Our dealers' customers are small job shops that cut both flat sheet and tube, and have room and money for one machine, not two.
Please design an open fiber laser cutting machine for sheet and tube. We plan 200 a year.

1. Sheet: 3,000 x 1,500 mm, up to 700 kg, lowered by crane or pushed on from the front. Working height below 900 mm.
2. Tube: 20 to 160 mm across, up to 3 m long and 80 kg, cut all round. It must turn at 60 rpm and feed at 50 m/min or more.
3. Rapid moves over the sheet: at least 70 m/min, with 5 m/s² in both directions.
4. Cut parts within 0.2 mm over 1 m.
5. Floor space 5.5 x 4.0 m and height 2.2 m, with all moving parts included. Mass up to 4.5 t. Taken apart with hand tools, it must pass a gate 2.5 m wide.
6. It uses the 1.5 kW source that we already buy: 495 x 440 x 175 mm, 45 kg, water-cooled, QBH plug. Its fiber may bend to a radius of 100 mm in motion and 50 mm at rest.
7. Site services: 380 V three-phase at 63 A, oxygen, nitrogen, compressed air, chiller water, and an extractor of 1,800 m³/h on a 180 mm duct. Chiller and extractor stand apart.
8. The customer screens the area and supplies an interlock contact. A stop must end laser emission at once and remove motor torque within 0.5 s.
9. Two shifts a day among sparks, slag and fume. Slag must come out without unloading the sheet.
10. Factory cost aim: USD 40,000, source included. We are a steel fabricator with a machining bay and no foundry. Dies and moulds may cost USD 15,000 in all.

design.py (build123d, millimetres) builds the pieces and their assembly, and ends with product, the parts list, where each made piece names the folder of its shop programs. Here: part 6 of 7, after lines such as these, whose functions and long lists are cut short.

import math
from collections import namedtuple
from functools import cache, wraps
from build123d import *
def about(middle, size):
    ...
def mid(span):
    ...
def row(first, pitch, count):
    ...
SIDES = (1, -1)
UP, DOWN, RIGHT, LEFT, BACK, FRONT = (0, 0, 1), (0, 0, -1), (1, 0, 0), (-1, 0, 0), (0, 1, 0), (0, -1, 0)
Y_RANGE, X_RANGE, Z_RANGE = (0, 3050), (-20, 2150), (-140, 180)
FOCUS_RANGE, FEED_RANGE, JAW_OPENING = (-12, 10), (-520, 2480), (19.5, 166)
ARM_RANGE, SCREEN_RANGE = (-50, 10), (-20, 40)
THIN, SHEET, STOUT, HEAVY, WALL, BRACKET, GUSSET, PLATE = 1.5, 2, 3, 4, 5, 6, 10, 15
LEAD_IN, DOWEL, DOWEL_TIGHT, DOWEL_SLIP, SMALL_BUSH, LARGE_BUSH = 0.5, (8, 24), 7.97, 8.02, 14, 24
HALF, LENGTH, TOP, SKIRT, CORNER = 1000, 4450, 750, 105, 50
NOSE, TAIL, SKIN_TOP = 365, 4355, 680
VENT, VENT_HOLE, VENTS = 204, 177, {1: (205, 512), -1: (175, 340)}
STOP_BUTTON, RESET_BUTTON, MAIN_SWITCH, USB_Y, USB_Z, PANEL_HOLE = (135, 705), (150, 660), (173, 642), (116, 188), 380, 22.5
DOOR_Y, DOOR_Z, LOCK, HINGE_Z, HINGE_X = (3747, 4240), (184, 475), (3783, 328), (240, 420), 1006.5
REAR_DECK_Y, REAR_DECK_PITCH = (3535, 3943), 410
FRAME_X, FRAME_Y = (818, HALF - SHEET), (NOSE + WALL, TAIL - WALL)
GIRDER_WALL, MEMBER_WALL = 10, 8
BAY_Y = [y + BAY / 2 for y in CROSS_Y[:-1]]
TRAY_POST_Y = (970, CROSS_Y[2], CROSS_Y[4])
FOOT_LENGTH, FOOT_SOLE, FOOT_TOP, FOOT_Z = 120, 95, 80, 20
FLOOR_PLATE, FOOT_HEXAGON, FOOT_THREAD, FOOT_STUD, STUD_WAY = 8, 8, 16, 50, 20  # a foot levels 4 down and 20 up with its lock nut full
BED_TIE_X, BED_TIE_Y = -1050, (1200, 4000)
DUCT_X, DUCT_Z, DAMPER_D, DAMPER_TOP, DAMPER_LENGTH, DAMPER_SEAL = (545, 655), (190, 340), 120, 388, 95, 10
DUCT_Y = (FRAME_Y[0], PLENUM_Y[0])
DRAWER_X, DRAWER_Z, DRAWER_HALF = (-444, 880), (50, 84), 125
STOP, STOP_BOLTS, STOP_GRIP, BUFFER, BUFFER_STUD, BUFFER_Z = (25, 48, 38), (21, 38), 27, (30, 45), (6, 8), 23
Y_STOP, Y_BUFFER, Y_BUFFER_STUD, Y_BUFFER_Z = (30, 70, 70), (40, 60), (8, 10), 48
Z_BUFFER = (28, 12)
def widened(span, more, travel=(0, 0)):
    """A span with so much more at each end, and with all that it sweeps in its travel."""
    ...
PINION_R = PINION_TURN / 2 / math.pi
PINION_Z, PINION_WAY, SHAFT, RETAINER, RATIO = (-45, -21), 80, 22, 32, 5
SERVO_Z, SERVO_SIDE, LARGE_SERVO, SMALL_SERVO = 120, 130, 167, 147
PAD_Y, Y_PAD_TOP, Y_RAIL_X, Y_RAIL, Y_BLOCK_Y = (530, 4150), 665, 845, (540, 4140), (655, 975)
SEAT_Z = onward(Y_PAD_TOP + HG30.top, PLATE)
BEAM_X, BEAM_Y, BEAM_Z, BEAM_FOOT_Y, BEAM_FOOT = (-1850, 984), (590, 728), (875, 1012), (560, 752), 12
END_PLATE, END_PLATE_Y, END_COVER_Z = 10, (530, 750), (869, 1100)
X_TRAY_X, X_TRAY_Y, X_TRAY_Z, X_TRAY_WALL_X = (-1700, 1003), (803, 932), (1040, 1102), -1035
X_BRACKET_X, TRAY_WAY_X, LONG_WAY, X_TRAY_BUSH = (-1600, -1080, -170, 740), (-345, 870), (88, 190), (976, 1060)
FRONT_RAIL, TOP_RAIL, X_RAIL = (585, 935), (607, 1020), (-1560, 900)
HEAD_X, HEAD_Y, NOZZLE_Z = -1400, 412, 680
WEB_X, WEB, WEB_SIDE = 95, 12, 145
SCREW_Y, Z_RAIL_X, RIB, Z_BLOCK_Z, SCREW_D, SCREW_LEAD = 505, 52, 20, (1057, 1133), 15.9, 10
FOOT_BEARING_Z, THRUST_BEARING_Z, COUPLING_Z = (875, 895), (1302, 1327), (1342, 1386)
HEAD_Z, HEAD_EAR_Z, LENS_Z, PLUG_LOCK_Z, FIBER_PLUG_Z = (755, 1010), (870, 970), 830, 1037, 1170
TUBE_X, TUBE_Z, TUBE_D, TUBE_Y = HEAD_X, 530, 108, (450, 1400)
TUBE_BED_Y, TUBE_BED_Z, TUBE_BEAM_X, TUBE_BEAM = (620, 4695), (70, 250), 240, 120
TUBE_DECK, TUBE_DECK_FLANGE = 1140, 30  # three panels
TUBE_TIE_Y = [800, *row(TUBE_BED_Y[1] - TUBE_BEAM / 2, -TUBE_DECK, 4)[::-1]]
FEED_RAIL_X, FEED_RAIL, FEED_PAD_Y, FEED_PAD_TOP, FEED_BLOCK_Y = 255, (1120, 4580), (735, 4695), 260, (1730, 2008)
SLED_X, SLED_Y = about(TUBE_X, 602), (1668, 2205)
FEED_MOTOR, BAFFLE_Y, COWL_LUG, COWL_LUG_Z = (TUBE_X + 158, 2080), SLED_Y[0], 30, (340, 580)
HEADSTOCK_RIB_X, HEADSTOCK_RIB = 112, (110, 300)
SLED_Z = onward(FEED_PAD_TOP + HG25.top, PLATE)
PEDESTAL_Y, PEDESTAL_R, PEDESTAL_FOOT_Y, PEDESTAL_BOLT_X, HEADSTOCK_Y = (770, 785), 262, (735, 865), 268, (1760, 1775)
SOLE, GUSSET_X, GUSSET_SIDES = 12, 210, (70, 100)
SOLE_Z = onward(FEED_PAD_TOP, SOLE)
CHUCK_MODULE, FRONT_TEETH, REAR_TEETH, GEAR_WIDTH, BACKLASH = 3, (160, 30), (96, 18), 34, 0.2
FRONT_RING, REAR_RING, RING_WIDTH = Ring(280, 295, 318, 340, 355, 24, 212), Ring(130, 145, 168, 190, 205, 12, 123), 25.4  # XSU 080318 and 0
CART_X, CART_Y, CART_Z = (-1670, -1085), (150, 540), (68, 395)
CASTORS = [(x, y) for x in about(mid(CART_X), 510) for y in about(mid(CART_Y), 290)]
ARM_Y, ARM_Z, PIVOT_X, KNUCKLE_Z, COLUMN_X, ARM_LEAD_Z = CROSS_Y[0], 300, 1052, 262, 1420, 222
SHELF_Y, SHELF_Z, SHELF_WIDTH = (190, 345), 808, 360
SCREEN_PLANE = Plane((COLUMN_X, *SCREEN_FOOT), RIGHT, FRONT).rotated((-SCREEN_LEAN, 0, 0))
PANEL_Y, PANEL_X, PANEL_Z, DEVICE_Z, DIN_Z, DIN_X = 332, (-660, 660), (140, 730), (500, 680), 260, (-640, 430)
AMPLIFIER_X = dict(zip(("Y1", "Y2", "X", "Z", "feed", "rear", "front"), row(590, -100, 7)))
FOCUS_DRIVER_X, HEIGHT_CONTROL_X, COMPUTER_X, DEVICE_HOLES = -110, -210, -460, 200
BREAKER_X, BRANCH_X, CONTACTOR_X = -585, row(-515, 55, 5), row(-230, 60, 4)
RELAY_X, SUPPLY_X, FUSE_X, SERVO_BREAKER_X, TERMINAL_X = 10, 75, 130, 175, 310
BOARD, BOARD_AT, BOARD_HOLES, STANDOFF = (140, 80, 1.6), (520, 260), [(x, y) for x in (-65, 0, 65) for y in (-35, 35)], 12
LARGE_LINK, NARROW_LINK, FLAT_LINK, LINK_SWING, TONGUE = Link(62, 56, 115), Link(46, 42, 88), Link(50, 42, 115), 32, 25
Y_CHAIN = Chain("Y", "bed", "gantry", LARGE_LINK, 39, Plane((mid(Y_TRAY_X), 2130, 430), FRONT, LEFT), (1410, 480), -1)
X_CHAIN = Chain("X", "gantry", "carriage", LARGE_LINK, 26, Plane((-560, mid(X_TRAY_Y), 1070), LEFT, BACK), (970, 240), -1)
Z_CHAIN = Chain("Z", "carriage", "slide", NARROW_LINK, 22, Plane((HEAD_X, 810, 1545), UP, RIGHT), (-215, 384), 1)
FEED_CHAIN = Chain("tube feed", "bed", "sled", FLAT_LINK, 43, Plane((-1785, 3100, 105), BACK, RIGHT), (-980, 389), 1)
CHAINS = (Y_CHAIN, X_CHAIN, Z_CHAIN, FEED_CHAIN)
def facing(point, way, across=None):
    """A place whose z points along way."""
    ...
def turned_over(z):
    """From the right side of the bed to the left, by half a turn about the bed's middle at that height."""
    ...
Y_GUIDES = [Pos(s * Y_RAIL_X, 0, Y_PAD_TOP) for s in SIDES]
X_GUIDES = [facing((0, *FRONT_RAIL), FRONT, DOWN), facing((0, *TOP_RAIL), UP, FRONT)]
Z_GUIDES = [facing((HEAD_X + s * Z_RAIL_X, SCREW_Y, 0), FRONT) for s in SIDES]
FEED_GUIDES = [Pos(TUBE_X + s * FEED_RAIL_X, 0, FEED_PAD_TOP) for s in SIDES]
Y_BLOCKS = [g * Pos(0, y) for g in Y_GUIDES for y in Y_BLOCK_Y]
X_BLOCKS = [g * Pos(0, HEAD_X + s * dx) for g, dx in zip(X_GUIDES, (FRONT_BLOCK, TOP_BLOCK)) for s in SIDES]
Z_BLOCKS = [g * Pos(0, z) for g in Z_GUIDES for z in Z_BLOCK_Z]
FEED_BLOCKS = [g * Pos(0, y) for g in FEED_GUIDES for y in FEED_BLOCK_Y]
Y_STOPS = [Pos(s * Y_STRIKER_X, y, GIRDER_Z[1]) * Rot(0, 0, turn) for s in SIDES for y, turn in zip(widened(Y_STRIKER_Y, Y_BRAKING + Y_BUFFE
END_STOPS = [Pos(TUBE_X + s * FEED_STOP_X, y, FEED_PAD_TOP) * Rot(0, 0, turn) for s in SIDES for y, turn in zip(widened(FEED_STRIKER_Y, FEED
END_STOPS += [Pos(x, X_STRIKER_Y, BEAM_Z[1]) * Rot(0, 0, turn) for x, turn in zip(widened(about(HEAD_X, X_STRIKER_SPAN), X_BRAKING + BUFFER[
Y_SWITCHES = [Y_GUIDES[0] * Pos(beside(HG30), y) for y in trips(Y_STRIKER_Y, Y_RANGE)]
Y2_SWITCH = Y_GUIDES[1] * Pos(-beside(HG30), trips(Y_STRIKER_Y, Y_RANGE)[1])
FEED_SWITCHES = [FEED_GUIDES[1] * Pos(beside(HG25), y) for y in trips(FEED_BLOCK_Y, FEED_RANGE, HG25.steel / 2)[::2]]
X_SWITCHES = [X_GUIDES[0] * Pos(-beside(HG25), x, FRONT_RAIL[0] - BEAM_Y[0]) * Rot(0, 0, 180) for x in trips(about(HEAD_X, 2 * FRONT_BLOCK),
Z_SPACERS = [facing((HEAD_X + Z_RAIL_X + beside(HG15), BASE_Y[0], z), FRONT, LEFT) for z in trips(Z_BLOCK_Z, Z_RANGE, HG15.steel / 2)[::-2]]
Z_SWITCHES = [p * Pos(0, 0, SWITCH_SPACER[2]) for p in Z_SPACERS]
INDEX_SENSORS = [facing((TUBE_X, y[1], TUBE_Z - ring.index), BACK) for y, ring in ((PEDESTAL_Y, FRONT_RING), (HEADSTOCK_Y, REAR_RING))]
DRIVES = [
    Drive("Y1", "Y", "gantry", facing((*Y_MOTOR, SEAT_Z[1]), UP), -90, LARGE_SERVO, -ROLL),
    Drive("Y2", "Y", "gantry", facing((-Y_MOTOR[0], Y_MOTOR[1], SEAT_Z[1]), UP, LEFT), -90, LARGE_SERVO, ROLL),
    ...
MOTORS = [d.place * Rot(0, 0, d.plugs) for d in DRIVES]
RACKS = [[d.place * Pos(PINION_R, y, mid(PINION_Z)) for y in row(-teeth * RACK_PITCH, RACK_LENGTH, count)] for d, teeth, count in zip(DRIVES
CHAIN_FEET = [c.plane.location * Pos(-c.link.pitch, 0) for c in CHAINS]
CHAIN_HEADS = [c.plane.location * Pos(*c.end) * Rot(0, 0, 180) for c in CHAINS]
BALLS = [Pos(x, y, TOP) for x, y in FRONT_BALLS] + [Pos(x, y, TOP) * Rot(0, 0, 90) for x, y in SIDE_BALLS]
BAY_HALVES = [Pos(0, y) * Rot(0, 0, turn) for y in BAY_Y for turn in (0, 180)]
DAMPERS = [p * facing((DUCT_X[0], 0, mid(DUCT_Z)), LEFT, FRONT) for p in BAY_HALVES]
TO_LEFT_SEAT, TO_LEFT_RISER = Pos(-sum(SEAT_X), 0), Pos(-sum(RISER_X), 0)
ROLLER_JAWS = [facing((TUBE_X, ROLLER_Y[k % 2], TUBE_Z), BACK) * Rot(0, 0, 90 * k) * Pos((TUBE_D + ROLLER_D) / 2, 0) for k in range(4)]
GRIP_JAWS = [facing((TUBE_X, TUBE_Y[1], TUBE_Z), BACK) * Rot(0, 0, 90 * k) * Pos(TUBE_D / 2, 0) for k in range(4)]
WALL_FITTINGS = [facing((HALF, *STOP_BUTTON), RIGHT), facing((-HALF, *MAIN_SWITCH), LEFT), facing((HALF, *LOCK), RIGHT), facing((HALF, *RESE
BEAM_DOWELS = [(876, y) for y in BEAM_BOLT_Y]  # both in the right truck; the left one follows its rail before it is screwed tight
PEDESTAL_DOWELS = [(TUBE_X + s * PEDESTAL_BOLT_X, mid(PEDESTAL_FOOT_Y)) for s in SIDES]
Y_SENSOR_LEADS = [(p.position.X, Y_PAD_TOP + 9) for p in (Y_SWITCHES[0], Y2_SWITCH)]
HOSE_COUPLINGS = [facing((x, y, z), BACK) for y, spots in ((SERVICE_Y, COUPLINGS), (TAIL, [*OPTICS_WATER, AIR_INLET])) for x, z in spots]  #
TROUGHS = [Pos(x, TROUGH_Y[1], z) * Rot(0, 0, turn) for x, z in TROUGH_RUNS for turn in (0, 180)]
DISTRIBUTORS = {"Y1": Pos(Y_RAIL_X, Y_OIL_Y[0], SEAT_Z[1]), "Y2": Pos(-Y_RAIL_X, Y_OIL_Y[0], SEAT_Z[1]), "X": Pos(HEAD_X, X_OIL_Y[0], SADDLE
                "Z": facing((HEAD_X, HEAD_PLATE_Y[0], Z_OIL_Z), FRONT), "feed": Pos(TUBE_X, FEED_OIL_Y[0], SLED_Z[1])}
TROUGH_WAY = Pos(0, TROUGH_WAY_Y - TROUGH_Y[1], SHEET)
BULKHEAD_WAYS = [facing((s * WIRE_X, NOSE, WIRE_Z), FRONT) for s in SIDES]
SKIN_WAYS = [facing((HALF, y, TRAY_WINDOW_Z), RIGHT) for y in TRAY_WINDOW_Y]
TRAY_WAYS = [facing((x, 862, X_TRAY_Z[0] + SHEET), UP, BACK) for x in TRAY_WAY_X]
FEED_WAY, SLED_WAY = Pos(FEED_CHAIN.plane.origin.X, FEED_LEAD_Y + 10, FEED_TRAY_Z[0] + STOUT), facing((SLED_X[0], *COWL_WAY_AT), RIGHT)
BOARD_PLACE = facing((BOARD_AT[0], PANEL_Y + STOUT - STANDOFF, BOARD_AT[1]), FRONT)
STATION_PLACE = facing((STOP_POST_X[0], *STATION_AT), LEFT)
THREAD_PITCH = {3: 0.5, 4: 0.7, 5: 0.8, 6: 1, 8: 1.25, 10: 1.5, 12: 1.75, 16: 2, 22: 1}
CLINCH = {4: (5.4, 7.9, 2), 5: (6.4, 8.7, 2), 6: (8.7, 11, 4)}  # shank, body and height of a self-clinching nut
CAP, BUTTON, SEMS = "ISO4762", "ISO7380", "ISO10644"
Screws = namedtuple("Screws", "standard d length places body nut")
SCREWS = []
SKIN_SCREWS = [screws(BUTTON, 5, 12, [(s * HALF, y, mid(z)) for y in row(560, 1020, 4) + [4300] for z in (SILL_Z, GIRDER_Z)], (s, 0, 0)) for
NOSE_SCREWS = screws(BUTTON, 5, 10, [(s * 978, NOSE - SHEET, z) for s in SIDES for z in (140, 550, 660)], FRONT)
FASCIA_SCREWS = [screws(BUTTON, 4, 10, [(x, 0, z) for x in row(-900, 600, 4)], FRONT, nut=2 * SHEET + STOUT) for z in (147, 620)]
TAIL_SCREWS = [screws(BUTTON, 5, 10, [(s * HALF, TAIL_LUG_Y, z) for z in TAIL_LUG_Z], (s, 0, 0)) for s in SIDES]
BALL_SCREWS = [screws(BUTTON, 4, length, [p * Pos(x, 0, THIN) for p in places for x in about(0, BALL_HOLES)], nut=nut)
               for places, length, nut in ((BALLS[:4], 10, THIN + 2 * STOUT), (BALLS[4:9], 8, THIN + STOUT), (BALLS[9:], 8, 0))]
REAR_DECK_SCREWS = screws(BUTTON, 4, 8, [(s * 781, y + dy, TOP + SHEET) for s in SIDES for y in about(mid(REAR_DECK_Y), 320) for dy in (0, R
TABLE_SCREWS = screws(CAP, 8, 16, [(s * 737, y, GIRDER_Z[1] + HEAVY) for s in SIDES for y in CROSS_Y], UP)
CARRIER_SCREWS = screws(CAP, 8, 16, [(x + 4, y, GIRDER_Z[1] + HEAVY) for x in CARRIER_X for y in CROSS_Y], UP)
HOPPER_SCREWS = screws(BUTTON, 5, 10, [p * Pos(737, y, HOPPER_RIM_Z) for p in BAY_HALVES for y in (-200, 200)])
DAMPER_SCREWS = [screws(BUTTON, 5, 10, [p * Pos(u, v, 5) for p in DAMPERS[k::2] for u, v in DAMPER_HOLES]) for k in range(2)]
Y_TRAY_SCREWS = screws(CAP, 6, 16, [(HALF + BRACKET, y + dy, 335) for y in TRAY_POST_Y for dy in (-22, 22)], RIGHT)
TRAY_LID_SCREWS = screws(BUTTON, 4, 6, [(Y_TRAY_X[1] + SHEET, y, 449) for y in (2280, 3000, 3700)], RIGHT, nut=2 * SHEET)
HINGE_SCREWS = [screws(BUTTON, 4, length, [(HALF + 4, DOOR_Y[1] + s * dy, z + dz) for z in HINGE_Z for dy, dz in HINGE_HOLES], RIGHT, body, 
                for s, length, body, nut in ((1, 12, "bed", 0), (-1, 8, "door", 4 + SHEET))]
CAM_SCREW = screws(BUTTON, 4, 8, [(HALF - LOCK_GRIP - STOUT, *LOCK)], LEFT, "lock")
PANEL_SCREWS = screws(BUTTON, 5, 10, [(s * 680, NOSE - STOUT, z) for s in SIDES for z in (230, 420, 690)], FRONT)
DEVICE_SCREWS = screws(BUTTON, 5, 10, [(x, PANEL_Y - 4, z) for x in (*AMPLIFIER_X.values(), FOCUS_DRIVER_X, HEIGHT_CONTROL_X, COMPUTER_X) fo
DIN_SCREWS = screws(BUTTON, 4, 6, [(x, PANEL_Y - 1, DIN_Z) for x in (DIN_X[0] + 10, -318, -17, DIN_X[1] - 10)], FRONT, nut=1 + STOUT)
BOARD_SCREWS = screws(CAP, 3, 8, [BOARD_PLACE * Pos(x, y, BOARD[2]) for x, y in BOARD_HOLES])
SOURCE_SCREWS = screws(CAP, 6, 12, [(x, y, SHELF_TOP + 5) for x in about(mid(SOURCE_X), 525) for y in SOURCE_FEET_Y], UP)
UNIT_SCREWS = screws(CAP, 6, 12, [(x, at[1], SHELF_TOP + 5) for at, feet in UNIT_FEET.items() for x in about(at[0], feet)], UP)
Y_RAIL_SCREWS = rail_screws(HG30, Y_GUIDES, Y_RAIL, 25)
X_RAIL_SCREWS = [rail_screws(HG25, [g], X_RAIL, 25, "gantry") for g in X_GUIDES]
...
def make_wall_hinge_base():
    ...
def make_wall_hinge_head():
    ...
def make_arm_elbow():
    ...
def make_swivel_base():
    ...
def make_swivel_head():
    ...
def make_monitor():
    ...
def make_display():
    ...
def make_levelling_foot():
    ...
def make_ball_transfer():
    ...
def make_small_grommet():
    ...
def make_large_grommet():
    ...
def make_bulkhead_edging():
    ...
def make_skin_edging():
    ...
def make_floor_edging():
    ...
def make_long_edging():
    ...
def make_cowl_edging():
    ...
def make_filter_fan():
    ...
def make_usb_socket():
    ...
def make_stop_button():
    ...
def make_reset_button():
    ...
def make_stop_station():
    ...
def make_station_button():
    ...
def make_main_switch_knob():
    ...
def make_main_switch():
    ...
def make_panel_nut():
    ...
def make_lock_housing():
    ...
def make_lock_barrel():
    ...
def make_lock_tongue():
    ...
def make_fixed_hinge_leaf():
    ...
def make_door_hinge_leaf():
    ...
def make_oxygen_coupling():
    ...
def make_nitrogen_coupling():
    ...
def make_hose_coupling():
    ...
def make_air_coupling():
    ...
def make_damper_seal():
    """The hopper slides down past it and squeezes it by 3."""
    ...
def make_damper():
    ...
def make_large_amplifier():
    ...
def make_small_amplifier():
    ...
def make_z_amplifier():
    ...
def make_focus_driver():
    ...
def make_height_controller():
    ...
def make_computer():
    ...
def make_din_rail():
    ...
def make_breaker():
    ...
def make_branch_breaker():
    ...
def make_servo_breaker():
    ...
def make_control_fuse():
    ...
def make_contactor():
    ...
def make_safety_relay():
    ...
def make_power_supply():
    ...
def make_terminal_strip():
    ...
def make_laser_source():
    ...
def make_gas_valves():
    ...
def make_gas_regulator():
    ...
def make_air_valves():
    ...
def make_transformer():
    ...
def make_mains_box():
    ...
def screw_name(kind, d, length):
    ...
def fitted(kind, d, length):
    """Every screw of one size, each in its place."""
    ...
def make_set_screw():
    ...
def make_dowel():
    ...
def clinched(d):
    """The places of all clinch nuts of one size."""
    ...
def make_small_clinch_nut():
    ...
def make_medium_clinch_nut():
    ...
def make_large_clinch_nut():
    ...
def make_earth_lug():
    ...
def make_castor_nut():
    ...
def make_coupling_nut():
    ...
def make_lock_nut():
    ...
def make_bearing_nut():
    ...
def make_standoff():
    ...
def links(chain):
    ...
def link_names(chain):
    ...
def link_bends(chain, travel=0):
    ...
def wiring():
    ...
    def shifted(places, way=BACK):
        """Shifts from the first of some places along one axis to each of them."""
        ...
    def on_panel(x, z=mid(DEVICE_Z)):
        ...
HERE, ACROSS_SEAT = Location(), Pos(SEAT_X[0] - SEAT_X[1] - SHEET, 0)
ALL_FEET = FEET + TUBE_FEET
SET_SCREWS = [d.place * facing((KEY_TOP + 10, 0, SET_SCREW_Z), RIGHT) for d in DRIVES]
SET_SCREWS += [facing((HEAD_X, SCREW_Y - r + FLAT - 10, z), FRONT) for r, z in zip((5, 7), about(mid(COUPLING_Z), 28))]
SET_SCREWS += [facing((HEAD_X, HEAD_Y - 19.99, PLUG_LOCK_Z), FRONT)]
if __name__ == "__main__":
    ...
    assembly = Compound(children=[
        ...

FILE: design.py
        *[a * b * make_duct_channel() for a in (HERE, turned_over(mid(DUCT_Z))) for b in shifted((DUCT_Y[0], mid(DUCT_Y)))],  # Duct channel
        *[p * make_duct_wall() for p in (HERE, turned_over(mid(DUCT_Z)))],  # Duct wall
        make_plenum_front(),  # Plenum front-1
        make_plenum_back(),  # Plenum back-1
        *[p * make_plenum_end() for p in shifted(about(0, -2 * DUCT_X[1] - 14 - STOUT), RIGHT)],  # Plenum end
        make_exhaust_pipe(),  # Exhaust pipe-1
        *[p * make_drawer_runner() for p in BAY_HALVES],  # Drawer runner
        *[Pos(0, y) * make_drawer_stop() for y in BAY_Y],  # Drawer stop
        *[Pos(0, y) * make_slag_drawer() for y in BAY_Y],  # Slag drawer
        *[Pos(0, y) * make_drawer_front() for y in BAY_Y],  # Drawer front
        make_source_shelf(),  # Source shelf-1
        make_nose_shell(),  # Nose shell-1
        make_nose_deck(),  # Nose deck-1
        make_nose_floor(),  # Nose floor-1
        make_fascia_ledge(),  # Fascia ledge-1
        make_lintel(),  # Lintel-1
        make_fascia(),  # Fascia-1
        make_fascia_inset(),  # Fascia inset-1
        *[p * make_earth_tab() for p in EARTH_TABS.values()],  # Earth tab
        make_right_skin(),  # Right skin-1
        make_left_skin(),  # Left skin-1
        make_service_door(),  # Service door-1
        make_door_jamb(),  # Door jamb-1
        make_tail_shell(),  # Tail shell-1
        make_tail_top(),  # Tail top-1
        *[Pos(0, y) * make_rear_deck() for y in (0, REAR_DECK_PITCH)],  # Rear deck
        make_front_y_tray(),  # Front y tray-1
        make_rear_y_tray(),  # Rear y tray-1
        make_y_tray_cover(),  # Y tray cover-1
        make_glide_channel(),  # Glide channel-1
        *[p * make_y_tray_bracket() for p in shifted(TRAY_POST_Y)],  # Y tray bracket
        make_electrical_panel(),  # Electrical panel-1
        make_right_truck_plate(),  # Right truck plate-1
        make_left_truck_plate(),  # Left truck plate-1
        *[p * make_riser() for p in (HERE, TO_LEFT_RISER)],  # Riser
        *[p * make_truck_shield() for p in (HERE, TO_LEFT_RISER)],  # Truck shield
        *[p * make_riser_plate() for p in (HERE, TO_LEFT_SEAT)],  # Riser plate
        make_beam(),  # Beam-1
        *[Pos(x, 0) * make_beam_end_plate() for x in (0, BEAM_X[0] - BEAM_X[1] - END_PLATE)],  # Beam end plate
        make_left_end_cover(),  # Left end cover-1
        make_right_end_cover(),  # Right end cover-1
        make_right_end_top(),  # Right end top-1
        *[p * make_drive_cover() for p in (HERE, TO_LEFT_SEAT)],  # Drive cover
        *[p * make_drive_cheek() for p in (ACROSS_SEAT, TO_LEFT_SEAT)],  # Drive cheek
        *[p * make_outer_drive_cheek() for p in (HERE, TO_LEFT_SEAT * ACROSS_SEAT)],  # Outer drive cheek
        make_x_tray(),  # X tray-1
        *[p * make_x_tray_bracket() for p in shifted(X_BRACKET_X, RIGHT)],  # X tray bracket
        make_chute_back(),  # Chute back-1
        make_chute_front(),  # Chute front-1
        make_outer_chute_cheek(),  # Outer chute cheek-1
        make_inner_chute_cheek(),  # Inner chute cheek-1
        *[d.place * make_motor_plate() for d in DRIVES],  # Motor plate
        *[d.place * Pos(0, 0, PINION_Z[0]) * make_pinion_retainer() for d in DRIVES[:4]],  # Pinion retainer
        make_z_base(),  # Z base-1
        *[p * make_sensor_spacer() for p in Z_SPACERS],  # Sensor spacer
        make_carriage_plate(),  # Carriage plate-1
        *[Pos(x, 0) * make_carriage_web() for x in (0, -2 * WEB_X)],  # Carriage web
        make_z_motor_mount(),  # Z motor mount-1
        make_nut_bracket(),  # Nut bracket-1
        make_head_plate(),  # Head plate-1
        make_head_spacer(),  # Head spacer-1
        make_mast(),  # Mast-1
        make_hood_post(),  # Hood post-1
        make_x_anchor(),  # X anchor-1
        make_z_anchor(),  # Z anchor-1
        make_hood_front(),  # Hood front-1
        make_hood_back(),  # Hood back-1
        make_hood_roof(),  # Hood roof-1
        make_right_hood_side(),  # Right hood side-1
        make_left_hood_side(),  # Left hood side-1
        make_inner_stringer(),  # Inner stringer-1
        make_outer_stringer(),  # Outer stringer-1
        *[Pos(0, y - TUBE_TIE_Y[2]) * make_stringer_tie() for y in TUBE_TIE_Y],  # Stringer tie
        *[Pos(0, y) * make_tube_deck() for y in row(0, TUBE_DECK, 3)],  # Tube deck
        *[Pos(TUBE_X + s * TUBE_BEAM_X, y, mid(TUBE_BED_Z)) * make_stringer_end() for y in (TUBE_BED_Y[0] - WALL, TUBE_BED_Y[1]) for s in SIDES],  # Stringer end
        *[p * make_stringer_lug() for p in shifted(BED_TIE_Y)],  # Stringer lug
        make_inner_feed_pad(),  # Inner feed pad-1
        make_outer_feed_pad(),  # Outer feed pad-1
        make_feed_rack_pad(),  # Feed rack pad-1
        make_pedestal(),  # Pedestal-1
        make_pedestal_sole(),  # Pedestal sole-1
        *[Pos(TUBE_X + s * GUSSET_X, PEDESTAL_Y[1], SOLE_Z[1]) * make_gusset() for s in SIDES],  # Gusset
        *[Pos(TUBE_X + s * HEADSTOCK_RIB_X, HEADSTOCK_Y[1], SLED_Z[1]) * make_headstock_rib() for s in SIDES],  # Headstock rib
        make_gear_guard(),  # Gear guard-1
        make_pinion_guard(),  # Pinion guard-1
        make_pinion_cap(),  # Pinion cap-1
        make_front_ring_gear(),  # Front ring gear-1
        make_rear_ring_gear(),  # Rear ring gear-1
        make_spindle(),  # Spindle-1
        make_sled_plate(),  # Sled plate-1
        make_headstock(),  # Headstock-1
        make_gear_baffle(),  # Gear baffle-1
        make_high_cowl(),  # High cowl-1

        make_stepped_cowl(),  # Stepped cowl-1
        make_cowl_front(),  # Cowl front-1
        make_cowl_back(),  # Cowl back-1
        *[p * make_cowl_lug() for p in shifted((SLED_X[0], SLED_X[1] - COWL_LUG), RIGHT)],  # Cowl lug
        make_cowl_infill(),  # Cowl infill-1
        make_feed_anchor(),  # Feed anchor-1
        make_feed_anchor_hood(),  # Feed anchor hood-1
        make_feed_tray(),  # Feed tray-1
        make_feed_tray_lid(),  # Feed tray lid-1
        make_cart_trough(),  # Cart trough-1
        *[Pos(x, 0) * make_cart_end() for x in (0, CART_X[1] - CART_X[0] - SHEET)],  # Cart end
        make_stop_post(),  # Stop post-1
        make_arm_tube(),  # Arm tube-1
        make_arm_column(),  # Arm column-1
        make_keyboard_shelf(),  # Keyboard shelf-1
        make_screen_stand(),  # Screen stand-1
        BOARD_PLACE * make_interface_board(),  # Interface board-1
        *[p * make_y_rail() for p in Y_GUIDES],  # Y rail
        *[p * make_y_block() for p in Y_BLOCKS],  # Y block
        *[p * make_x_rail() for p in X_GUIDES],  # X rail
        *[p * make_x_block() for p in X_BLOCKS],  # X block
        *[p * make_z_rail() for p in Z_GUIDES],  # Z rail
        *[p * make_z_block() for p in Z_BLOCKS],  # Z block
        *[p * make_feed_rail() for p in FEED_GUIDES],  # Feed rail
        *[p * make_feed_block() for p in FEED_BLOCKS],  # Feed block
        *[p * make_rack() for places in RACKS for p in places[:-1:2]],  # Rack
        *[places[-1] * make_short_rack() for places in RACKS],  # Short rack
        *[d.place * make_rack_pinion() for d in DRIVES[:4]],  # Rack pinion
        DRIVES[4].place * make_front_pinion(),  # Front pinion-1
        DRIVES[5].place * make_rear_pinion(),  # Rear pinion-1
        *[p * make_large_servo() for p in MOTORS[:2]],  # Large servo
        *[p * make_large_rotor() for p in MOTORS[:2]],  # Large rotor
        *[p * make_large_reducer() for p in MOTORS[:2]],  # Large reducer
        *[d.place * make_large_output() for d in DRIVES[:2]],  # Large output
        *[p * make_small_servo() for p in MOTORS[2:]],  # Small servo
        *[p * make_small_rotor() for p in MOTORS[2:]],  # Small rotor
        *[p * make_small_reducer() for p in MOTORS[2:]],  # Small reducer
        *[d.place * make_small_output() for d in DRIVES[2:]],  # Small output
        *[p * facing((0, 0, BUFFER_Z), FRONT) * make_buffer() for p in END_STOPS],  # Buffer
        *[p * facing((0, 0, Y_BUFFER_Z), FRONT) * make_y_buffer() for p in Y_STOPS],  # Y buffer
        *[Pos(*SCREW_AXIS, z) * make_z_buffer() for z in widened((FOOT_BEARING_Z[1], THRUST_BEARING_Z[0]), -Z_BUFFER[1] / 2 - 0.5)],  # Z buffer
        *[p * make_limit_sensor() for p in [*Y_SWITCHES, Y2_SWITCH, *FEED_SWITCHES, *X_SWITCHES, *Z_SWITCHES]],  # Limit sensor
        *[p * make_index_sensor() for p in INDEX_SENSORS],  # Index sensor
        make_ball_screw(),  # Ball screw-1
        make_ball_nut(),  # Ball nut-1
        make_thrust_bearing(),  # Thrust bearing-1
        make_foot_bearing(),  # Foot bearing-1
        make_z_coupling(),  # Z coupling-1
        make_z_servo(),  # Z servo-1
        make_z_rotor(),  # Z rotor-1
        make_cutting_head(),  # Cutting head-1
        Pos(*BEAM_AXIS, LENS_Z) * make_focus_lens(),  # Focus lens-1
        Pos(*BEAM_AXIS, NOZZLE_Z + 13) * make_ceramic_ring(),  # Ceramic ring-1
        Pos(*BEAM_AXIS, NOZZLE_Z) * make_nozzle(),  # Nozzle-1
        make_fiber_plug(),  # Fiber plug-1
        make_oil_pump(),  # Oil pump-1
        *[DISTRIBUTORS[name] * make_oil_distributor() for name in ("Y1", "Y2", "X", "Z")],  # Oil distributor
        DISTRIBUTORS["feed"] * make_grease_distributor(),  # Grease distributor-1
        *[p * make_front_bellows() for p in (HERE, TO_LEFT_SEAT)],  # Front bellows
        *[p * make_rear_bellows() for p in (HERE, TO_LEFT_SEAT)],  # Rear bellows
        make_left_bellows(),  # Left bellows-1
        make_right_bellows(),  # Right bellows-1
        *[p * make_large_chain_link() for p in links(Y_CHAIN) + links(X_CHAIN)],  # Large chain link
        *[p * make_large_chain_pin() for p in links(Y_CHAIN) + links(X_CHAIN) + CHAIN_HEADS[:2]],  # Large chain pin
        *[p * make_large_chain_fixed_end() for p in CHAIN_FEET[:2]],  # Large chain fixed end
        *[p * make_large_chain_moving_end() for p in CHAIN_HEADS[:2]],  # Large chain moving end
        *[p * make_narrow_chain_link() for p in links(Z_CHAIN)],  # Narrow chain link
        *[p * make_narrow_chain_pin() for p in links(Z_CHAIN) + CHAIN_HEADS[2:3]],  # Narrow chain pin
        CHAIN_FEET[2] * make_narrow_chain_fixed_end(),  # Narrow chain fixed end-1
        CHAIN_HEADS[2] * make_narrow_chain_moving_end(),  # Narrow chain moving end-1
        *[p * make_flat_chain_link() for p in links(FEED_CHAIN)],  # Flat chain link
        *[p * make_flat_chain_pin() for p in links(FEED_CHAIN) + CHAIN_HEADS[3:]],  # Flat chain pin
        CHAIN_FEET[3] * make_flat_chain_fixed_end(),  # Flat chain fixed end-1
        CHAIN_HEADS[3] * make_flat_chain_moving_end(),  # Flat chain moving end-1
        make_front_inner_ring(),  # Front inner ring-1
        make_front_outer_ring(),  # Front outer ring-1
        make_rear_inner_ring(),  # Rear inner ring-1
        make_rear_outer_ring(),  # Rear outer ring-1
        make_front_chuck(),  # Front chuck-1
        *[p * make_roller_jaw() for p in ROLLER_JAWS],  # Roller jaw
        make_air_ring(),  # Air ring-1
        make_drum_face(),  # Drum face-1
        make_drum_band(),  # Drum band-1
        make_rear_chuck(),  # Rear chuck-1
        *[p * make_grip_jaw() for p in GRIP_JAWS],  # Grip jaw
        make_air_union(),  # Air union-1
        make_work_tube(),  # Work tube-1
        *[Pos(x, y) * make_castor_fork() for x, y in CASTORS],  # Castor fork
        *[Pos(x, y + CASTOR_TRAIL, CASTOR_WHEEL / 2) * make_castor_wheel() for x, y in CASTORS],  # Castor wheel
        make_wall_hinge_base(),  # Wall hinge base-1
        make_wall_hinge_head(),  # Wall hinge head-1
        make_arm_elbow(),  # Arm elbow-1
        make_swivel_base(),  # Swivel base-1
        make_swivel_head(),  # Swivel head-1
        SCREEN_PLANE.location * make_monitor(),  # Monitor-1
        SCREEN_PLANE.location * make_display(),  # Display-1
        *[facing((x, y, FLOOR_PLATE + FOOT_HEXAGON), DOWN) * make_levelling_foot() for x, y in ALL_FEET],  # Levelling foot
        *[p * make_ball_transfer() for p in BALLS],  # Ball transfer
        *[p * make_small_grommet() for p in (*[facing((x, NOSE, z), FRONT) for x, z in Y_SENSOR_LEADS], facing((X_TRAY_BUSH[0], X_TRAY_Y[0] + SHEET, X_TRAY_BUSH[1]), BACK))],  # Small grommet
        *[p * make_large_grommet() for p in (facing((FRAME_X[0], ARM_Y, ARM_LEAD_Z), LEFT), Pos(COLUMN_X, ARM_Y, SHELF_Z + 2 * BRACKET))],  # Large grommet
        *[p * make_bulkhead_edging() for p in BULKHEAD_WAYS],  # Bulkhead edging
        *[p * make_skin_edging() for p in SKIN_WAYS],  # Skin edging
        *[p * make_floor_edging() for p in [t * TROUGH_WAY for t in TROUGHS[2:]] + [FEED_WAY, TRAY_WAYS[1]]],  # Floor edging
        TRAY_WAYS[0] * make_long_edging(),  # Long edging-1
        SLED_WAY * make_cowl_edging(),  # Cowl edging-1
        *[facing((s * HALF, y, z), (s, 0, 0), (0, s, 0)) * make_filter_fan() for s, (y, z) in VENTS.items()],  # Filter fan
        *[facing((HALF, y, USB_Z), RIGHT) * make_usb_socket() for y in USB_Y],  # Usb socket
        WALL_FITTINGS[0] * make_stop_button(),  # Stop button-1
        STATION_PLACE * make_stop_station(),  # Stop station-1
        STATION_PLACE * make_station_button(),  # Station button-1
        WALL_FITTINGS[3] * make_reset_button(),  # Reset button-1
        WALL_FITTINGS[1] * make_main_switch_knob(),  # Main switch knob-1
        WALL_FITTINGS[1] * make_main_switch(),  # Main switch-1
        *[p * Pos(0, 0, -SHEET) * make_panel_nut() for p in (WALL_FITTINGS[0], *WALL_FITTINGS[2:])],  # Panel nut
        WALL_FITTINGS[2] * make_lock_housing(),  # Lock housing-1
        WALL_FITTINGS[2] * make_lock_barrel(),  # Lock barrel-1
        WALL_FITTINGS[2] * make_lock_tongue(),  # Lock tongue-1
        *[Pos(HINGE_X, DOOR_Y[1], z) * make_fixed_hinge_leaf() for z in HINGE_Z],  # Fixed hinge leaf
        *[Pos(HINGE_X, DOOR_Y[1], z) * make_door_hinge_leaf() for z in HINGE_Z],  # Door hinge leaf
        HOSE_COUPLINGS[0] * make_oxygen_coupling(),  # Oxygen coupling-1
        HOSE_COUPLINGS[1] * make_nitrogen_coupling(),  # Nitrogen coupling-1
        *[p * make_hose_coupling() for p in HOSE_COUPLINGS[2:-1]],  # Hose coupling
        HOSE_COUPLINGS[-1] * make_air_coupling(),  # Air coupling-1
        *[p * make_damper() for p in DAMPERS],  # Damper
        *[p * Pos(0, 0, DAMPER_LENGTH) * make_damper_seal() for p in DAMPERS],  # Damper seal
        *[on_panel(AMPLIFIER_X[name]) * make_large_amplifier() for name in ("Y1", "Y2")],  # Large amplifier
        *[on_panel(AMPLIFIER_X[name]) * make_small_amplifier() for name in ("X", "feed", "rear", "front")],  # Small amplifier
        on_panel(AMPLIFIER_X["Z"]) * make_z_amplifier(),  # Z amplifier-1
        on_panel(FOCUS_DRIVER_X) * make_focus_driver(),  # Focus driver-1
        on_panel(HEIGHT_CONTROL_X) * make_height_controller(),  # Height controller-1
        on_panel(COMPUTER_X) * make_computer(),  # Computer-1
        make_din_rail(),  # Din rail-1
        on_panel(BREAKER_X, DIN_Z) * make_breaker(),  # Breaker-1
        *[on_panel(x, DIN_Z) * make_branch_breaker() for x in BRANCH_X],  # Branch breaker
        on_panel(SERVO_BREAKER_X, DIN_Z) * make_servo_breaker(),  # Servo breaker-1
        on_panel(FUSE_X, DIN_Z) * make_control_fuse(),  # Control fuse-1
        *[on_panel(x, DIN_Z) * make_contactor() for x in CONTACTOR_X],  # Contactor
        on_panel(RELAY_X, DIN_Z) * make_safety_relay(),  # Safety relay-1
        on_panel(SUPPLY_X, DIN_Z) * make_power_supply(),  # Power supply-1
        on_panel(TERMINAL_X, DIN_Z) * make_terminal_strip(),  # Terminal strip-1
        make_laser_source(),  # Laser source-1
        make_gas_valves(),  # Gas valves-1
        make_gas_regulator(),  # Gas regulator-1
        make_air_valves(),  # Air valves-1
        make_transformer(),  # Transformer-1
        make_mains_box(),  # Mains box-1
        *[p * make_set_screw() for p in SET_SCREWS],  # Set screw
        *[Pos(*at, top - DOWEL[1]) * make_dowel() for spots, top in ((BEAM_DOWELS, BEAM_Z[0] + BEAM_FOOT), (PEDESTAL_DOWELS, SOLE_Z[1])) for at in spots],  # Dowel
        *[p * make_small_clinch_nut() for p in clinched(4)],  # Small clinch nut
        *[p * make_medium_clinch_nut() for p in clinched(5)],  # Medium clinch nut
        *[p * make_large_clinch_nut() for p in clinched(6)],  # Large clinch nut
        *[p * make_earth_lug() for p in EARTH_LUGS.values()],  # Earth lug
        *[p * facing((0, 0, -SHEET - 4), DOWN) * make_castor_nut() for p in CASTOR_SCREWS.places],  # Castor nut
        *[p * facing((0, 0, -WALL), DOWN) * make_coupling_nut() for p in HOSE_COUPLINGS],  # Coupling nut
        *[Pos(x, y, FOOT_Z + MEMBER_WALL + GUSSET) * make_lock_nut() for x, y in ALL_FEET],  # Lock nut
        *[Pos(*SCREW_AXIS, z) * make_bearing_nut() for z in row(THRUST_BEARING_Z[1] + 0.05, 6, 2)],  # Bearing nut
        *[BOARD_PLACE * Pos(x, y, -STANDOFF) * make_standoff() for x, y in BOARD_HOLES],  # Standoff
        *fitted(SEMS, 8, 20),  # Washer screw M8x20
        *fitted(SEMS, 8, 25),  # Washer screw M8x25
        *fitted(CAP, 3, 8),  # Cap screw M3x8
        *fitted(CAP, 3, 30),  # Cap screw M3x30
        *fitted(CAP, 3, 50),  # Cap screw M3x50
        *fitted(CAP, 4, 16),  # Cap screw M4x16
        *fitted(CAP, 4, 20),  # Cap screw M4x20
        *fitted(CAP, 5, 16),  # Cap screw M5x16
        *fitted(CAP, 5, 20),  # Cap screw M5x20
        *fitted(CAP, 5, 25),  # Cap screw M5x25
        *fitted(CAP, 5, 35),  # Cap screw M5x35
        *fitted(CAP, 5, 40),  # Cap screw M5x40
        *fitted(CAP, 6, 12),  # Cap screw M6x12
        *fitted(CAP, 6, 16),  # Cap screw M6x16
        *fitted(CAP, 6, 20),  # Cap screw M6x20
        *fitted(CAP, 6, 22),  # Cap screw M6x22
        *fitted(CAP, 6, 25),  # Cap screw M6x25
        *fitted(CAP, 6, 30),  # Cap screw M6x30
        *fitted(CAP, 6, 55),  # Cap screw M6x55
        *fitted(CAP, 8, 16),  # Cap screw M8x16
        *fitted(CAP, 8, 20),  # Cap screw M8x20
        *fitted(CAP, 8, 25),  # Cap screw M8x25
        *fitted(CAP, 8, 40),  # Cap screw M8x40
        *fitted(CAP, 8, 45),  # Cap screw M8x45
        *fitted(CAP, 8, 50),  # Cap screw M8x50
        *fitted(CAP, 8, 60),  # Cap screw M8x60
        *fitted(CAP, 10, 30),  # Cap screw M10x30
        *fitted(CAP, 10, 50),  # Cap screw M10x50
        *fitted(CAP, 10, 110),  # Cap screw M10x110
        *fitted(BUTTON, 4, 6),  # Button screw M4x6
        *fitted(BUTTON, 4, 8),  # Button screw M4x8
        *fitted(BUTTON, 4, 10),  # Button screw M4x10
        *fitted(BUTTON, 4, 12),  # Button screw M4x12
        *fitted(BUTTON, 5, 8),  # Button screw M5x8
        *fitted(BUTTON, 5, 10),  # Button screw M5x10
        *fitted(BUTTON, 5, 12),  # Button screw M5x12
        *fitted(BUTTON, 5, 16),  # Button screw M5x16
        *fitted(BUTTON, 6, 10),  # Button screw M6x10
        *fitted(BUTTON, 6, 12),  # Button screw M6x12
        *fitted(BUTTON, 6, 25),  # Button screw M6x25
    ])

    COPIES = {}
    for child in assembly.children:
        COPIES.setdefault(child.label, []).append(child)

    def each(*things):
        """The names of copies: all of a piece, all of a set of screws, or those named."""
        names = []
        for thing in things:
            if isinstance(thing, Screws):
                before = sum(len(s.places) for s in SCREWS[:[s is thing for s in SCREWS].index(True)] if s[:3] == thing[:3])
                names += some(screw_name(*thing[:3]), before + 1, before + len(thing.places))
            elif isinstance(thing, list):
                names += each(*thing)
            else:
                names += some(thing, 1, len(COPIES[thing])) if thing in COPIES else [thing]
        return names

    def some(piece, first, last, step=1):
        return [f"{piece}-{k}" for k in range(first, last + 1, step)]

    @cache
    def extent(name):
        piece, _, number = name.rpartition("-")
        return COPIES[piece][int(number) - 1].bounding_box(optimal=False)

    def joined(how, first, *others):
        """Joins each copy of the first piece to the copies of the others that it lies against."""
        return [[a, b, how] for a in each(first) for b in each(*others)
                if all(max(p, q) < min(r, s) + 0.3 for p, q, r, s in zip(extent(a).min, extent(b).min, extent(a).max, extent(b).max))]

    def tapped_holes(piece):
        own, found = COPIES[piece][0].location.inverse(), {}
        for face in COPIES[piece][0].faces().filter_by(GeomType.CYLINDER):
            if face.radius and round(2 * face.radius, 3) in TAPS[piece] and face.is_circular_concave:
                d, axis = round(2 * face.radius), face.axis_of_rotation
                along = [(Vector(v) - axis.position).dot(axis.direction) for v in face.vertices()]
                ends = sorted(tuple(round(c, 3) for c in (own * Pos(axis.position + axis.direction * t)).position) for t in (min(along), max(along)))
                found[tuple(ends)] = {"male": False, "d": d, "pitch": THREAD_PITCH[d], "from": ends[0], "to": ends[1]}
        return list(found.values())

    def put(*things, way=UP, travel=300):
        return {"put": each(*things), "from": list(way), "travel": travel}

    def led(things, *path):
        return {"put": each(things), "path": [list(move) for move in path]}

    def drive_in(*sets, travel=None):
        return [put(s, way=s.places[0].z_axis.direction, travel=travel or s.length + 2) for s in sets]

    def aside(name, first, *steps):
        return {"group": name, "steps": [{"put": each(first)}, *steps]}

    CLINCH_NUTS = dict(zip(CLINCH, ("Small clinch nut", "Medium clinch nut", "Large clinch nut")))
    NUTTED = {"Nose floor": [EARTH_SCREWS["nose"]], "Fascia ledge": FASCIA_SCREWS[:1], "Lintel": [FASCIA_SCREWS[1], BALL_SCREWS[0]], "Nose deck": BALL_SCREWS[1:2], "Service door": HINGE_SCREWS[1:],
              "Electrical panel": [DEVICE_SCREWS, DIN_SCREWS, EARTH_SCREWS["panel"]], "Rear y tray": [TRAY_LID_SCREWS], "Hood post": [ROOF_SCREWS, OIL_PUMP_SCREWS], "Hood roof": HOOD_ROOF_SCREWS,
              "Hood front": HOOD_END_SCREWS, "Hood back": HOOD_END_SCREWS, "Arm tube": [ARM_SCREWS], "Arm column": [ARM_SCREWS],
              **{piece: [s] for piece, s in zip(("Glide channel", "X tray", "Z anchor", "Feed tray", "Chute back", "X anchor", "Feed anchor"), (s for s in CHAIN_FOOT_SCREWS + CHAIN_HEAD_SCREWS if s.nut))}}

    def nuts_in(piece, screw_set):
        before = sum(len(s.places) for s in SCREWS[:[s is screw_set for s in SCREWS].index(True)] if s.nut and s.d == screw_set.d)
        return [nut for nut, _, _ in joined("press", some(CLINCH_NUTS[screw_set.d], before + 1, before + len(screw_set.places)), piece)]

    def press_nuts(piece):
        return [put(nuts_in(piece, s), way=-s.places[0].z_axis.direction, travel=12) for s in NUTTED[piece]]

    def nutted(piece, **how):
        """A sheet gets its clinch nuts on the press, and is then put in place."""
        return [aside(piece.lower(), piece, *press_nuts(piece)), put(f"@{piece.lower()}", **how)]

    def earth(name):
        return [put(f"Earth lug-{list(EARTH_LUGS).index(name) + 1}", way=EARTH_LUGS[name].z_axis.direction, travel=30), *drive_in(EARTH_SCREWS[name])]

    def fit_racks(k, way, travel):
        before = sum(len(places) // 2 for places in RACKS[:k])
        return [put(name, way=way, travel=travel) for name in (*some("Rack", before + 1, before + len(RACKS[k]) // 2), f"Short rack-{k + 1}")]

    def gearmotor(k):
        size, n = ("Large", k + 1) if k < 2 else ("Small", k - 1)
        return [f"{size} {part}-{n}" for part in ("servo", "reducer", "rotor", "output")]

    PINIONS = each("Rack pinion", "Front pinion", "Rear pinion")

    def fit_drive(k):
        """Plate and pinion go onto the gearmotor aside; it is lowered clear of the teeth and pushed into mesh."""
        name, out, mesh = f"{DRIVES[k].name} drive", DRIVES[k].place.z_axis.direction, DRIVES[k].place.x_axis.direction
        retainer = [put(f"Pinion retainer-{k + 1}", way=-out, travel=20), *drive_in(PINION_SCREWS[k])] if k < len(PINION_SCREWS) else []
        return [aside(name, gearmotor(k), put(f"Motor plate-{k + 1}", way=-out, travel=80), *drive_in(REDUCER_SCREWS[k]), put(PINIONS[k], way=-out, travel=60), *retainer,
                      put(f"Set screw-{k + 1}", way=mesh, travel=14)),
                led(f"@{name}", mesh * -4.5, out * 120), *drive_in(MOTOR_PLATE_SCREWS[k])]

    def fit_distributor(name):
        copy = each("Oil distributor", "Grease distributor")[list(DISTRIBUTORS).index(name)]
        return [put(copy, way=DISTRIBUTORS[name].z_axis.direction, travel=30), *drive_in(DISTRIBUTOR_SCREWS[name])]

    def chain_copies(k):
        """A chain's fixed end, its links with their pins, and its moving end with the last pin."""
        kind, count = f"{('Large', 'Large', 'Narrow', 'Flat')[k]} chain", CHAINS[k].count
        first, n = (Y_CHAIN.count, 2) if k == 1 else (0, 1)
        pairs = [[f"{kind} link-{first + i}", f"{kind} pin-{first + i}"] for i in range(1, count + 1)]
        return f"{kind} fixed end-{n}", pairs, [f"{kind} moving end-{n}", f"{kind} pin-{len(COPIES[kind + ' link']) + n}"]

    def fit_chain(k):
        start, pairs, end = chain_copies(k)
        return [*[{"put": [name], "in_place": "threaded"} for name in (start, *[p[0] for p in pairs], end[0])],
                {"put": [p[1] for p in (*pairs, end)], "in_place": "threaded"}, *drive_in(CHAIN_FOOT_SCREWS[k], CHAIN_HEAD_SCREWS[k])]

    def fit_blocks(piece, guides, rail):
        """Each block is slid on from the rail's near end, the farthest first."""
        blocks = [((guides[k // 2].inverse() * child.location).position.Y - rail[0], k) for k, child in enumerate(COPIES[piece])]
        return [led(f"{piece}-{k + 1}", guides[k // 2].y_axis.direction * -(reach + 52), guides[k // 2].z_axis.direction * 100) for reach, k in sorted(blocks, reverse=True)]

    def fit_stops(first, last, bolts):
        steps = [step for n in range(first, last + 1) for step in (aside(f"stop {n}", f"End stop-{n}", put(f"Buffer-{n}", way=-END_STOPS[n - 1].y_axis.direction, travel=20)), put(f"@stop {n}", travel=60))]
        return steps + drive_in(bolts)

    def joint(name, kind, on, at, axis, moves=None, **more):
        return {"name": name, "type": kind, "on": on, "moves": moves or name, "at": list(at), "axis": list(axis), **more}

    JAWS = [(f"{end} jaw {k + 1}", f"{end} chuck", f"{piece}-{k + 1}", place) for end, piece, places in (("front", "Roller jaw", ROLLER_JAWS), ("rear", "Grip jaw", GRIP_JAWS)) for k, place in enumerate(places)]
    DRAWERS = [(f"drawer {k}", name) for k, name in enumerate(each("Slag drawer"), 1)]
    SWITCHGEAR = ["Breaker", "Branch breaker", "Servo breaker", "Control fuse", "Contactor", "Safety relay", "Power supply", "Terminal strip"]
    CLEAR = {"Z": Z_RANGE[1]}

    BODIES = {
        "bed": ["Girder"],
        "gantry": ["Y block", "Right truck plate", "Left truck plate", "Riser", "Riser plate", "Beam", "Beam end plate", "Left end cover", "Right end cover", "Right end top", "Drive cover", "Drive cheek",
                   "Outer drive cheek", "Truck shield", "Y striker", some("Oil distributor", 1, 2),
                   "X tray", "X tray bracket", "Chute back", "Chute front", "Outer chute cheek", "Inner chute cheek", "X rail", some("Rack", 7, 8), "Short rack-3", some("End stop", 5, 6), some("Buffer", 5, 6),
                   some("Limit sensor", 7, 9), some("Dowel", 1, 2), "Small grommet-3", "Long edging", "Floor edging-6", "Left bellows", "Right bellows"],
        "carriage": ["X block", "Z base", "Carriage plate", "Carriage web", "Z motor mount", "Z rail", "Thrust bearing", "Foot bearing", "Z servo", some("Limit sensor", 10, 11), "Hood post", "X anchor",
                     "Z anchor", "Oil pump", "Oil distributor-3", "X striker", "Sensor spacer", "Hood front", "Hood back", "Hood roof", "Right hood side", "Left hood side"],
        "slide": ["Z block", "Head plate", "Head spacer", "Mast", "Nut bracket", "Ball nut", "Cutting head", "Ceramic ring", "Nozzle", "Fiber plug", "Set screw-9", "Oil distributor-4"],
        "lens": ["Focus lens"],
        "Z screw": ["Ball screw", "Z buffer", "Bearing nut", "Z coupling", "Z rotor", some("Set screw", 7, 8)],
        "sled": ["Feed block", "Sled plate", "Headstock", "Headstock rib", "Rear outer ring", "Air union", "High cowl", "Stepped cowl", "Cowl front", "Cowl back", "Cowl infill", "Feed anchor", "Feed anchor hood",
                 "Gear baffle", "Cowl lug", "Cowl edging", "Feed striker", "Index sensor-2", "Grease distributor"],
        "front chuck": ["Front inner ring", "Front ring gear", "Front chuck", "Drum face", "Drum band"],
        "rear chuck": ["Rear inner ring", "Rear ring gear", "Spindle", "Rear chuck"],
        "work": ["Work tube"],
        **{name: [copy] for name, _, copy, _ in JAWS},
        "arm": ["Wall hinge head", "Arm tube", "Arm elbow", "Arm column", "Swivel base"],
        "screen": ["Swivel head", "Keyboard shelf", "Screen stand", "Large grommet-2", "Monitor", "Display"],
        "door": ["Service door", "Door hinge leaf", "Lock housing", "Panel nut-2", "Earth tab-3"],
        "lock": ["Lock barrel", "Lock tongue"],
        **{name: [drawer, front] for (name, drawer), front in zip(DRAWERS, each("Drawer front"))},
    }
    for k, d in enumerate(DRIVES):
        BODIES[d.on] += [*gearmotor(k)[:2], f"Motor plate-{k + 1}"]
        BODIES[f"{d.name} pinion"], BODIES[f"{d.name} rotor"] = [gearmotor(k)[3], PINIONS[k], f"Set screw-{k + 1}"], [gearmotor(k)[2]]
    for retainer, s in zip(each("Pinion retainer"), PINION_SCREWS):
        BODIES[s.body].append(retainer)
    for k, c in enumerate(CHAINS):
        start, pairs, end = chain_copies(k)
        BODIES[c.on].append(start)
        BODIES[c.moves].append(end)
        BODIES.update(zip(link_names(c), pairs))
    for s in SCREWS:
        BODIES[s.body].append(s)
    for piece, sets in NUTTED.items():
        BODIES[sets[0].body] += [nuts_in(piece, s) for s in sets]
    for lug, s in zip(each("Earth lug"), EARTH_SCREWS.values()):
        BODIES[s.body].append(lug)

    GEARING = 0.95  # share of the motor's work that each stage passes on

    def rack_force(torque):
        return round(torque * RATIO * GEARING * 1000 / PINION_R)

    def servo_drive(name, by, rated, speed, **more):
        return {"joint": name, "by": by, "rated": rated, "peak": 3 * rated, "speed": speed, **more}

    CHUCK_TORQUE = round(4.8 * RATIO * FRONT_TEETH[0] / FRONT_TEETH[1] * GEARING ** 2)

    product = {
        "name": "Fiber laser cutter for sheet and tube",
        "yearly": 200,
        "pieces": {name: PIECES[name] | ({"threads": tapped_holes(name)} if TAPS.get(name) else {}) for name in COPIES},
        "bodies": {name: each(things) for name, things in BODIES.items()},
        "joins": [
            # MAG fillets; thin covers are stitched by TIG. Every screw on a moving link also takes medium thread locker, which isn't listed
            *joined("weld", "Sill", "Post", "Tray post", "Corner post", "Hinge post", "Cross tie", "Bed foot", "Sill lug", "Drawer runner", "Source shelf", "Front bulkhead", "Rear bulkhead"),
            *joined("weld", "Shelf bearer", "Sill", "Source shelf"),
            *joined("weld", "Girder", "Post", "Tray post", "Corner post", "Hinge post", "Cross member", "Right rail pad", "Left rail pad", "Rack pad", "Y stop", "Front bulkhead", "Rear bulkhead"),
            *joined("weld", "Front bulkhead", "Deck ledge", "Cross member", "Duct wall", "Duct channel"),
            *joined("weld", "Cable trough", "Post", "Tray post", "Corner post"),
            *joined("weld", "Foot boss", "Bed foot", "Low foot"),
            *joined("weld", "Drawer stop", "Drawer runner"),
            *joined("weld", "Rear bulkhead", "Tail lug", "Coupling plate", "Exhaust pipe"),
            *joined("weld", "Duct channel", "Duct wall", "Cross tie", "Plenum front"),
            *joined("weld", "Plenum back", "Plenum front", "Plenum end", "Exhaust pipe"),
            *joined("weld", "Hopper side", "Hopper end"),
            *joined("rests", "Drawer front", "Slag drawer"),
            *[[tab, cover, "weld"] for tab, cover in zip(each("Earth tab"), each("Fascia", "Fascia inset", "Service door"))],
            *joined("weld", "Nose shell", "Nose deck", "Nose floor"),
            *joined("weld", "Nose floor", "Fascia ledge"),
            *joined("weld", "Tail shell", "Tail top"),
            *joined("weld", "Right skin", "Door jamb"),
            *joined("weld", ["Front y tray", "Rear y tray"], "Y tray bracket", "Glide channel"),
            *joined("weld", "Riser", "Right truck plate", "Left truck plate", "Riser plate"),
            *joined("weld", "Right end cover", "Right end top"),
            *joined("weld", "Drive cover", "Drive cheek", "Outer drive cheek"),
            *joined("weld", "X tray", "X tray bracket", "Inner chute cheek"),
            *joined("weld", ["Inner chute cheek", "Outer chute cheek"], "Chute back", "Chute front"),
            *joined("weld", "Hood post", "X anchor", "Z anchor"),
            *joined("weld", ["Inner stringer", "Outer stringer"], "Stringer tie", "Stringer end", "Stringer lug", "Low foot", "Inner feed pad", "Outer feed pad", "Feed rack pad"),
            *joined("weld", "Pedestal", "Pedestal sole", "Gear guard", "Pinion guard"),
            *joined("weld", "Pinion guard", "Pinion cap"),
            *joined("weld", "Headstock", "Sled plate"),
            *joined("weld", "Gusset", "Pedestal", "Pedestal sole"),
            *joined("weld", "Headstock rib", "Headstock", "Sled plate"),
            *joined("weld", "Drum face", "Drum band"),
            *joined("weld", "High cowl", "Cowl front", "Cowl infill", "Stepped cowl"),
            *joined("weld", "Stepped cowl", "Cowl lug", "Feed anchor", "Feed anchor hood"),
            *joined("weld", "Feed anchor", "Feed anchor hood"),
            *joined("weld", "Cart trough", "Cart end"),
            *joined("rests", "Slat", "Slat carrier"),
            *joined("press", "Dowel", "Riser plate", "Inner feed pad", "Outer feed pad"),
            *joined("press", "Z buffer", "Ball screw"),
            *joined("press", ["Small grommet", "Large grommet"], "Front bulkhead", "X tray", "Corner post", "Screen stand", "Keyboard shelf"),
            *joined("press", ["Bulkhead edging", "Skin edging", "Floor edging", "Long edging", "Cowl edging"], "Front bulkhead", "Right skin", "Cable trough", "Feed tray", "X tray", "Stepped cowl"),
            *[[nut, f"{piece}-1", "press"] for piece, sets in NUTTED.items() for s in sets for nut in nuts_in(piece, s)],
            *joined("press", "Standoff", "Electrical panel"),
            *joined("snap", ["Filter fan", "Usb socket"], "Nose shell"),
            *joined("snap", SWITCHGEAR, "Din rail"),
        ],
        "joints": [
            joint("Y", "slide", "bed", (Y_RAIL_X, mid(Y_BLOCK_Y), SEAT_Z[0]), BACK, "gantry", range=Y_RANGE, after=CLEAR),
            joint("X", "slide", "gantry", (HEAD_X, *TOP_RAIL), RIGHT, "carriage", range=X_RANGE, after=CLEAR),
            joint("Z", "slide", "carriage", (*SCREW_AXIS, mid(Z_BLOCK_Z)), UP, "slide", range=Z_RANGE),
            joint("focus", "slide", "slide", (*BEAM_AXIS, LENS_Z), UP, "lens", range=FOCUS_RANGE),
            joint("tube feed", "slide", "bed", (TUBE_X, mid(FEED_BLOCK_Y), SLED_Z[0]), BACK, "sled", range=FEED_RANGE),
            joint("front chuck", "hinge", "bed", (TUBE_X, PEDESTAL_Y[0] - RING_WIDTH / 2, TUBE_Z), BACK),
            joint("rear chuck", "hinge", "sled", (TUBE_X, HEADSTOCK_Y[0] - RING_WIDTH / 2, TUBE_Z), BACK),
            *[joint(name, "slide", chuck, place.position, place.x_axis.direction, range=[(d - TUBE_D) / 2 for d in JAW_OPENING]) for name, chuck, _, place in JAWS],
            joint("work", "slide", "rear chuck", (TUBE_X, TUBE_Y[1], TUBE_Z), FRONT, range=(0, 900), loose=True),  # loose only while the rear jaws are open
            joint("Z screw", "hinge", "carriage", (*SCREW_AXIS, mid(THRUST_BEARING_Z)), UP),
            *[joint(f"{d.name} {part}", "hinge", d.on, (d.place * Pos(0, 0, z)).position, d.place.z_axis.direction) for d in DRIVES for part, z in (("pinion", 20), ("rotor", SERVO_Z))],
            joint("arm", "hinge", "bed", (PIVOT_X, ARM_Y, KNUCKLE_Z), UP, range=ARM_RANGE, holds_by=["Wall hinge base-1", "Wall hinge head-1"]),
            joint("screen", "hinge", "arm", (COLUMN_X, ARM_Y, SWIVEL_Z), UP, range=SCREEN_RANGE, holds_by=["Swivel base-1", "Swivel head-1"]),
            joint("door", "hinge", "bed", (HINGE_X, DOOR_Y[1], mid(HINGE_Z)), UP, range=(0, 180), after={"lock": 90}),
            joint("lock", "hinge", "door", (HALF, *LOCK), RIGHT, holds_by=["Lock housing-1", "Lock barrel-1"]),  # the lock's own stops allow a quarter turn
            *[joint(name, "slide", "bed", (0, y, DRAWER_Z[0]), RIGHT, range=(0, DRAWER_X[1] - DRAWER_X[0] + 150), comes_out=True, lifts_off=True) for (name, _), y in zip(DRAWERS, BAY_Y)],  # the front is lifted off on the way
            *[joint(name, "hinge", on, place.position, c.plane.z_dir, range=(-bend - 0.001, LINK_SWING - bend), limp=True)
              for c in CHAINS for name, on, place, bend in zip(link_names(c), [c.on, *link_names(c)], links(c), link_bends(c))],
        ],
        "loops": [{"between": [link_names(c)[-1], c.moves], "at": list(place.position), "axis": list(c.plane.z_dir)} for c, place in zip(CHAINS, CHAIN_HEADS)],
        "stops": [
            *[{"joint": "arm", "at": end, "between": ["Wall hinge head-1", "Wall hinge base-1"]} for end in ARM_RANGE],
            *[{"joint": "screen", "at": end, "between": ["Swivel head-1", "Swivel base-1"]} for end in SCREEN_RANGE],
            *[{"joint": name, "at": 0, "between": [drawer, stop]} for (name, drawer), stop in zip(DRAWERS, each("Drawer stop"))],
            {"joint": "door", "at": 0, "between": ["Service door-1", "Door jamb-1"]},
            {"joint": "door", "at": 180, "between": ["Door hinge leaf-1", "Fixed hinge leaf-1"]},
        ],
        "couples": [
            *[{"follows": f"{d.name} pinion", "drive": d.joint, "ratio": d.ratio, "between": joined("mesh", pinion, "Rack", "Short rack")[0][:2], "unit": True} for d, pinion in zip(DRIVES[:4], PINIONS)],
            *[{"follows": f"{d.name} pinion", "drive": d.joint, "ratio": d.ratio, "between": [pinion, f"{d.name.capitalize()} ring gear-1"]} for d, pinion in zip(DRIVES[4:], PINIONS[4:])],
            *[{"follows": f"{d.name} rotor", "drive": f"{d.name} pinion", "ratio": RATIO, "between": gearmotor(k)[2:], "unit": True} for k, d in enumerate(DRIVES)],
            {"follows": "Z screw", "drive": "Z", "ratio": -360 / SCREW_LEAD, "between": ["Ball screw-1", "Ball nut-1"], "unit": True},
        ],
        "drives": [
            *[servo_drive("Y", gearmotor(k)[::2], rack_force(7.2), 1333) for k in (0, 1)],
            servo_drive("X", gearmotor(2)[::2], rack_force(4.8), 1333),
            servo_drive("Z", ["Z servo-1", "Z rotor-1"], round(1.27 * 2000 * math.pi / SCREW_LEAD * GEARING ** 2), 500, brake=True),
            {"joint": "focus", "by": ["Cutting head-1", "Focus lens-1"], "rated": 30, "peak": 60, "speed": 100},
            servo_drive("tube feed", gearmotor(3)[::2], rack_force(4.8), 1000),
            servo_drive("front chuck", gearmotor(4)[::2], CHUCK_TORQUE, 450),
            servo_drive("rear chuck", gearmotor(5)[::2], CHUCK_TORQUE, 450),
            *[{"joint": name, "by": [f"{chuck.capitalize()}-1", copy], "rated": 1500, "peak": 1850, "speed": 50} for name, chuck, copy, _ in JAWS],  # a piston of 63 at 0.5 to 0.6 MPa
        ],
        "tools": [{"on": "Nozzle-1", "at": [*BEAM_AXIS, NOZZLE_Z], "payload_kg": 1}, {"on": "Rear chuck-1", "at": [TUBE_X, TUBE_Y[1], TUBE_Z], "payload_kg": 80}],
        # Each bellows has the folds for its whole stroke, and the buffers stop its axis before it is taut or shut
        "slings": [*[[name, "bed", "gantry"] for name in each("Front bellows", "Rear bellows")], *[[name, "gantry", "carriage"] for name in each("Left bellows", "Right bellows")]],
        # Rails   380 V, three phases, 63 A: mains box, main switch, breaker, and five branch breakers of 16 A. Four feed the contactors of chiller outlet (5 A),
        #         extractor outlet (6 A), laser source (10 A) and transformer (12 A), the fifth the power supply. The motion card switches each contactor by itself.
        #         220 V, three phases, 20 A: transformer, terminal strip, servo breaker, and from amplifier to amplifier.
        #         24 V, 20 A: power supply and control fuse, for computer, monitor, height controller, focus driver, safety relay, interface board, oil pump and both fans (12 A).
        # Earth   Mains box to frame and earth terminals; from these to panel, nose, fascia, inset, tube bed, gantry, carriage and sled; hinge post to door. Each motor has its own core.
        # Motors  Each has its amplifier, an orange cable (4 x 2.5 mm2, 25 A peak) and a green one for its encoder. Y1 and Y2 pass the Y chain; X and Z also the X chain;
        #         feed and rear chuck the feed chain; the front chuck's run under the beds. Focus motor and height amplifier pass the Y, X and Z chains.
        # Brake   Interface board, 24 V 0.3 A, on two cores of the Z motor's cable.
        # Sensors Y, X and feed limits, the home of Y2 and the index of each chuck go to the motion card, the limits of Z to the height controller.
        # Valves  Oxygen and nitrogen hang on the interface board; regulator, chucks, dampers and oil pump on the motion card.
        # Stop    Either button, or the interlock of the screened area round this open laser (on the mains box), opens the safety relay on two channels.
        #         At once that opens both interlock circuits of the source, and the motion card brakes every axis. After 0.2 s it opens both safe-torque-off channels
        #         of all amplifiers, the coils of the source's and the transformer's contactors, and the board's outputs, so that the gas shuts and the brake closes.
        #         Chiller and extractor run on. The green button resets it, in series with the mirror contacts of those two contactors.
        "cables": wiring(),
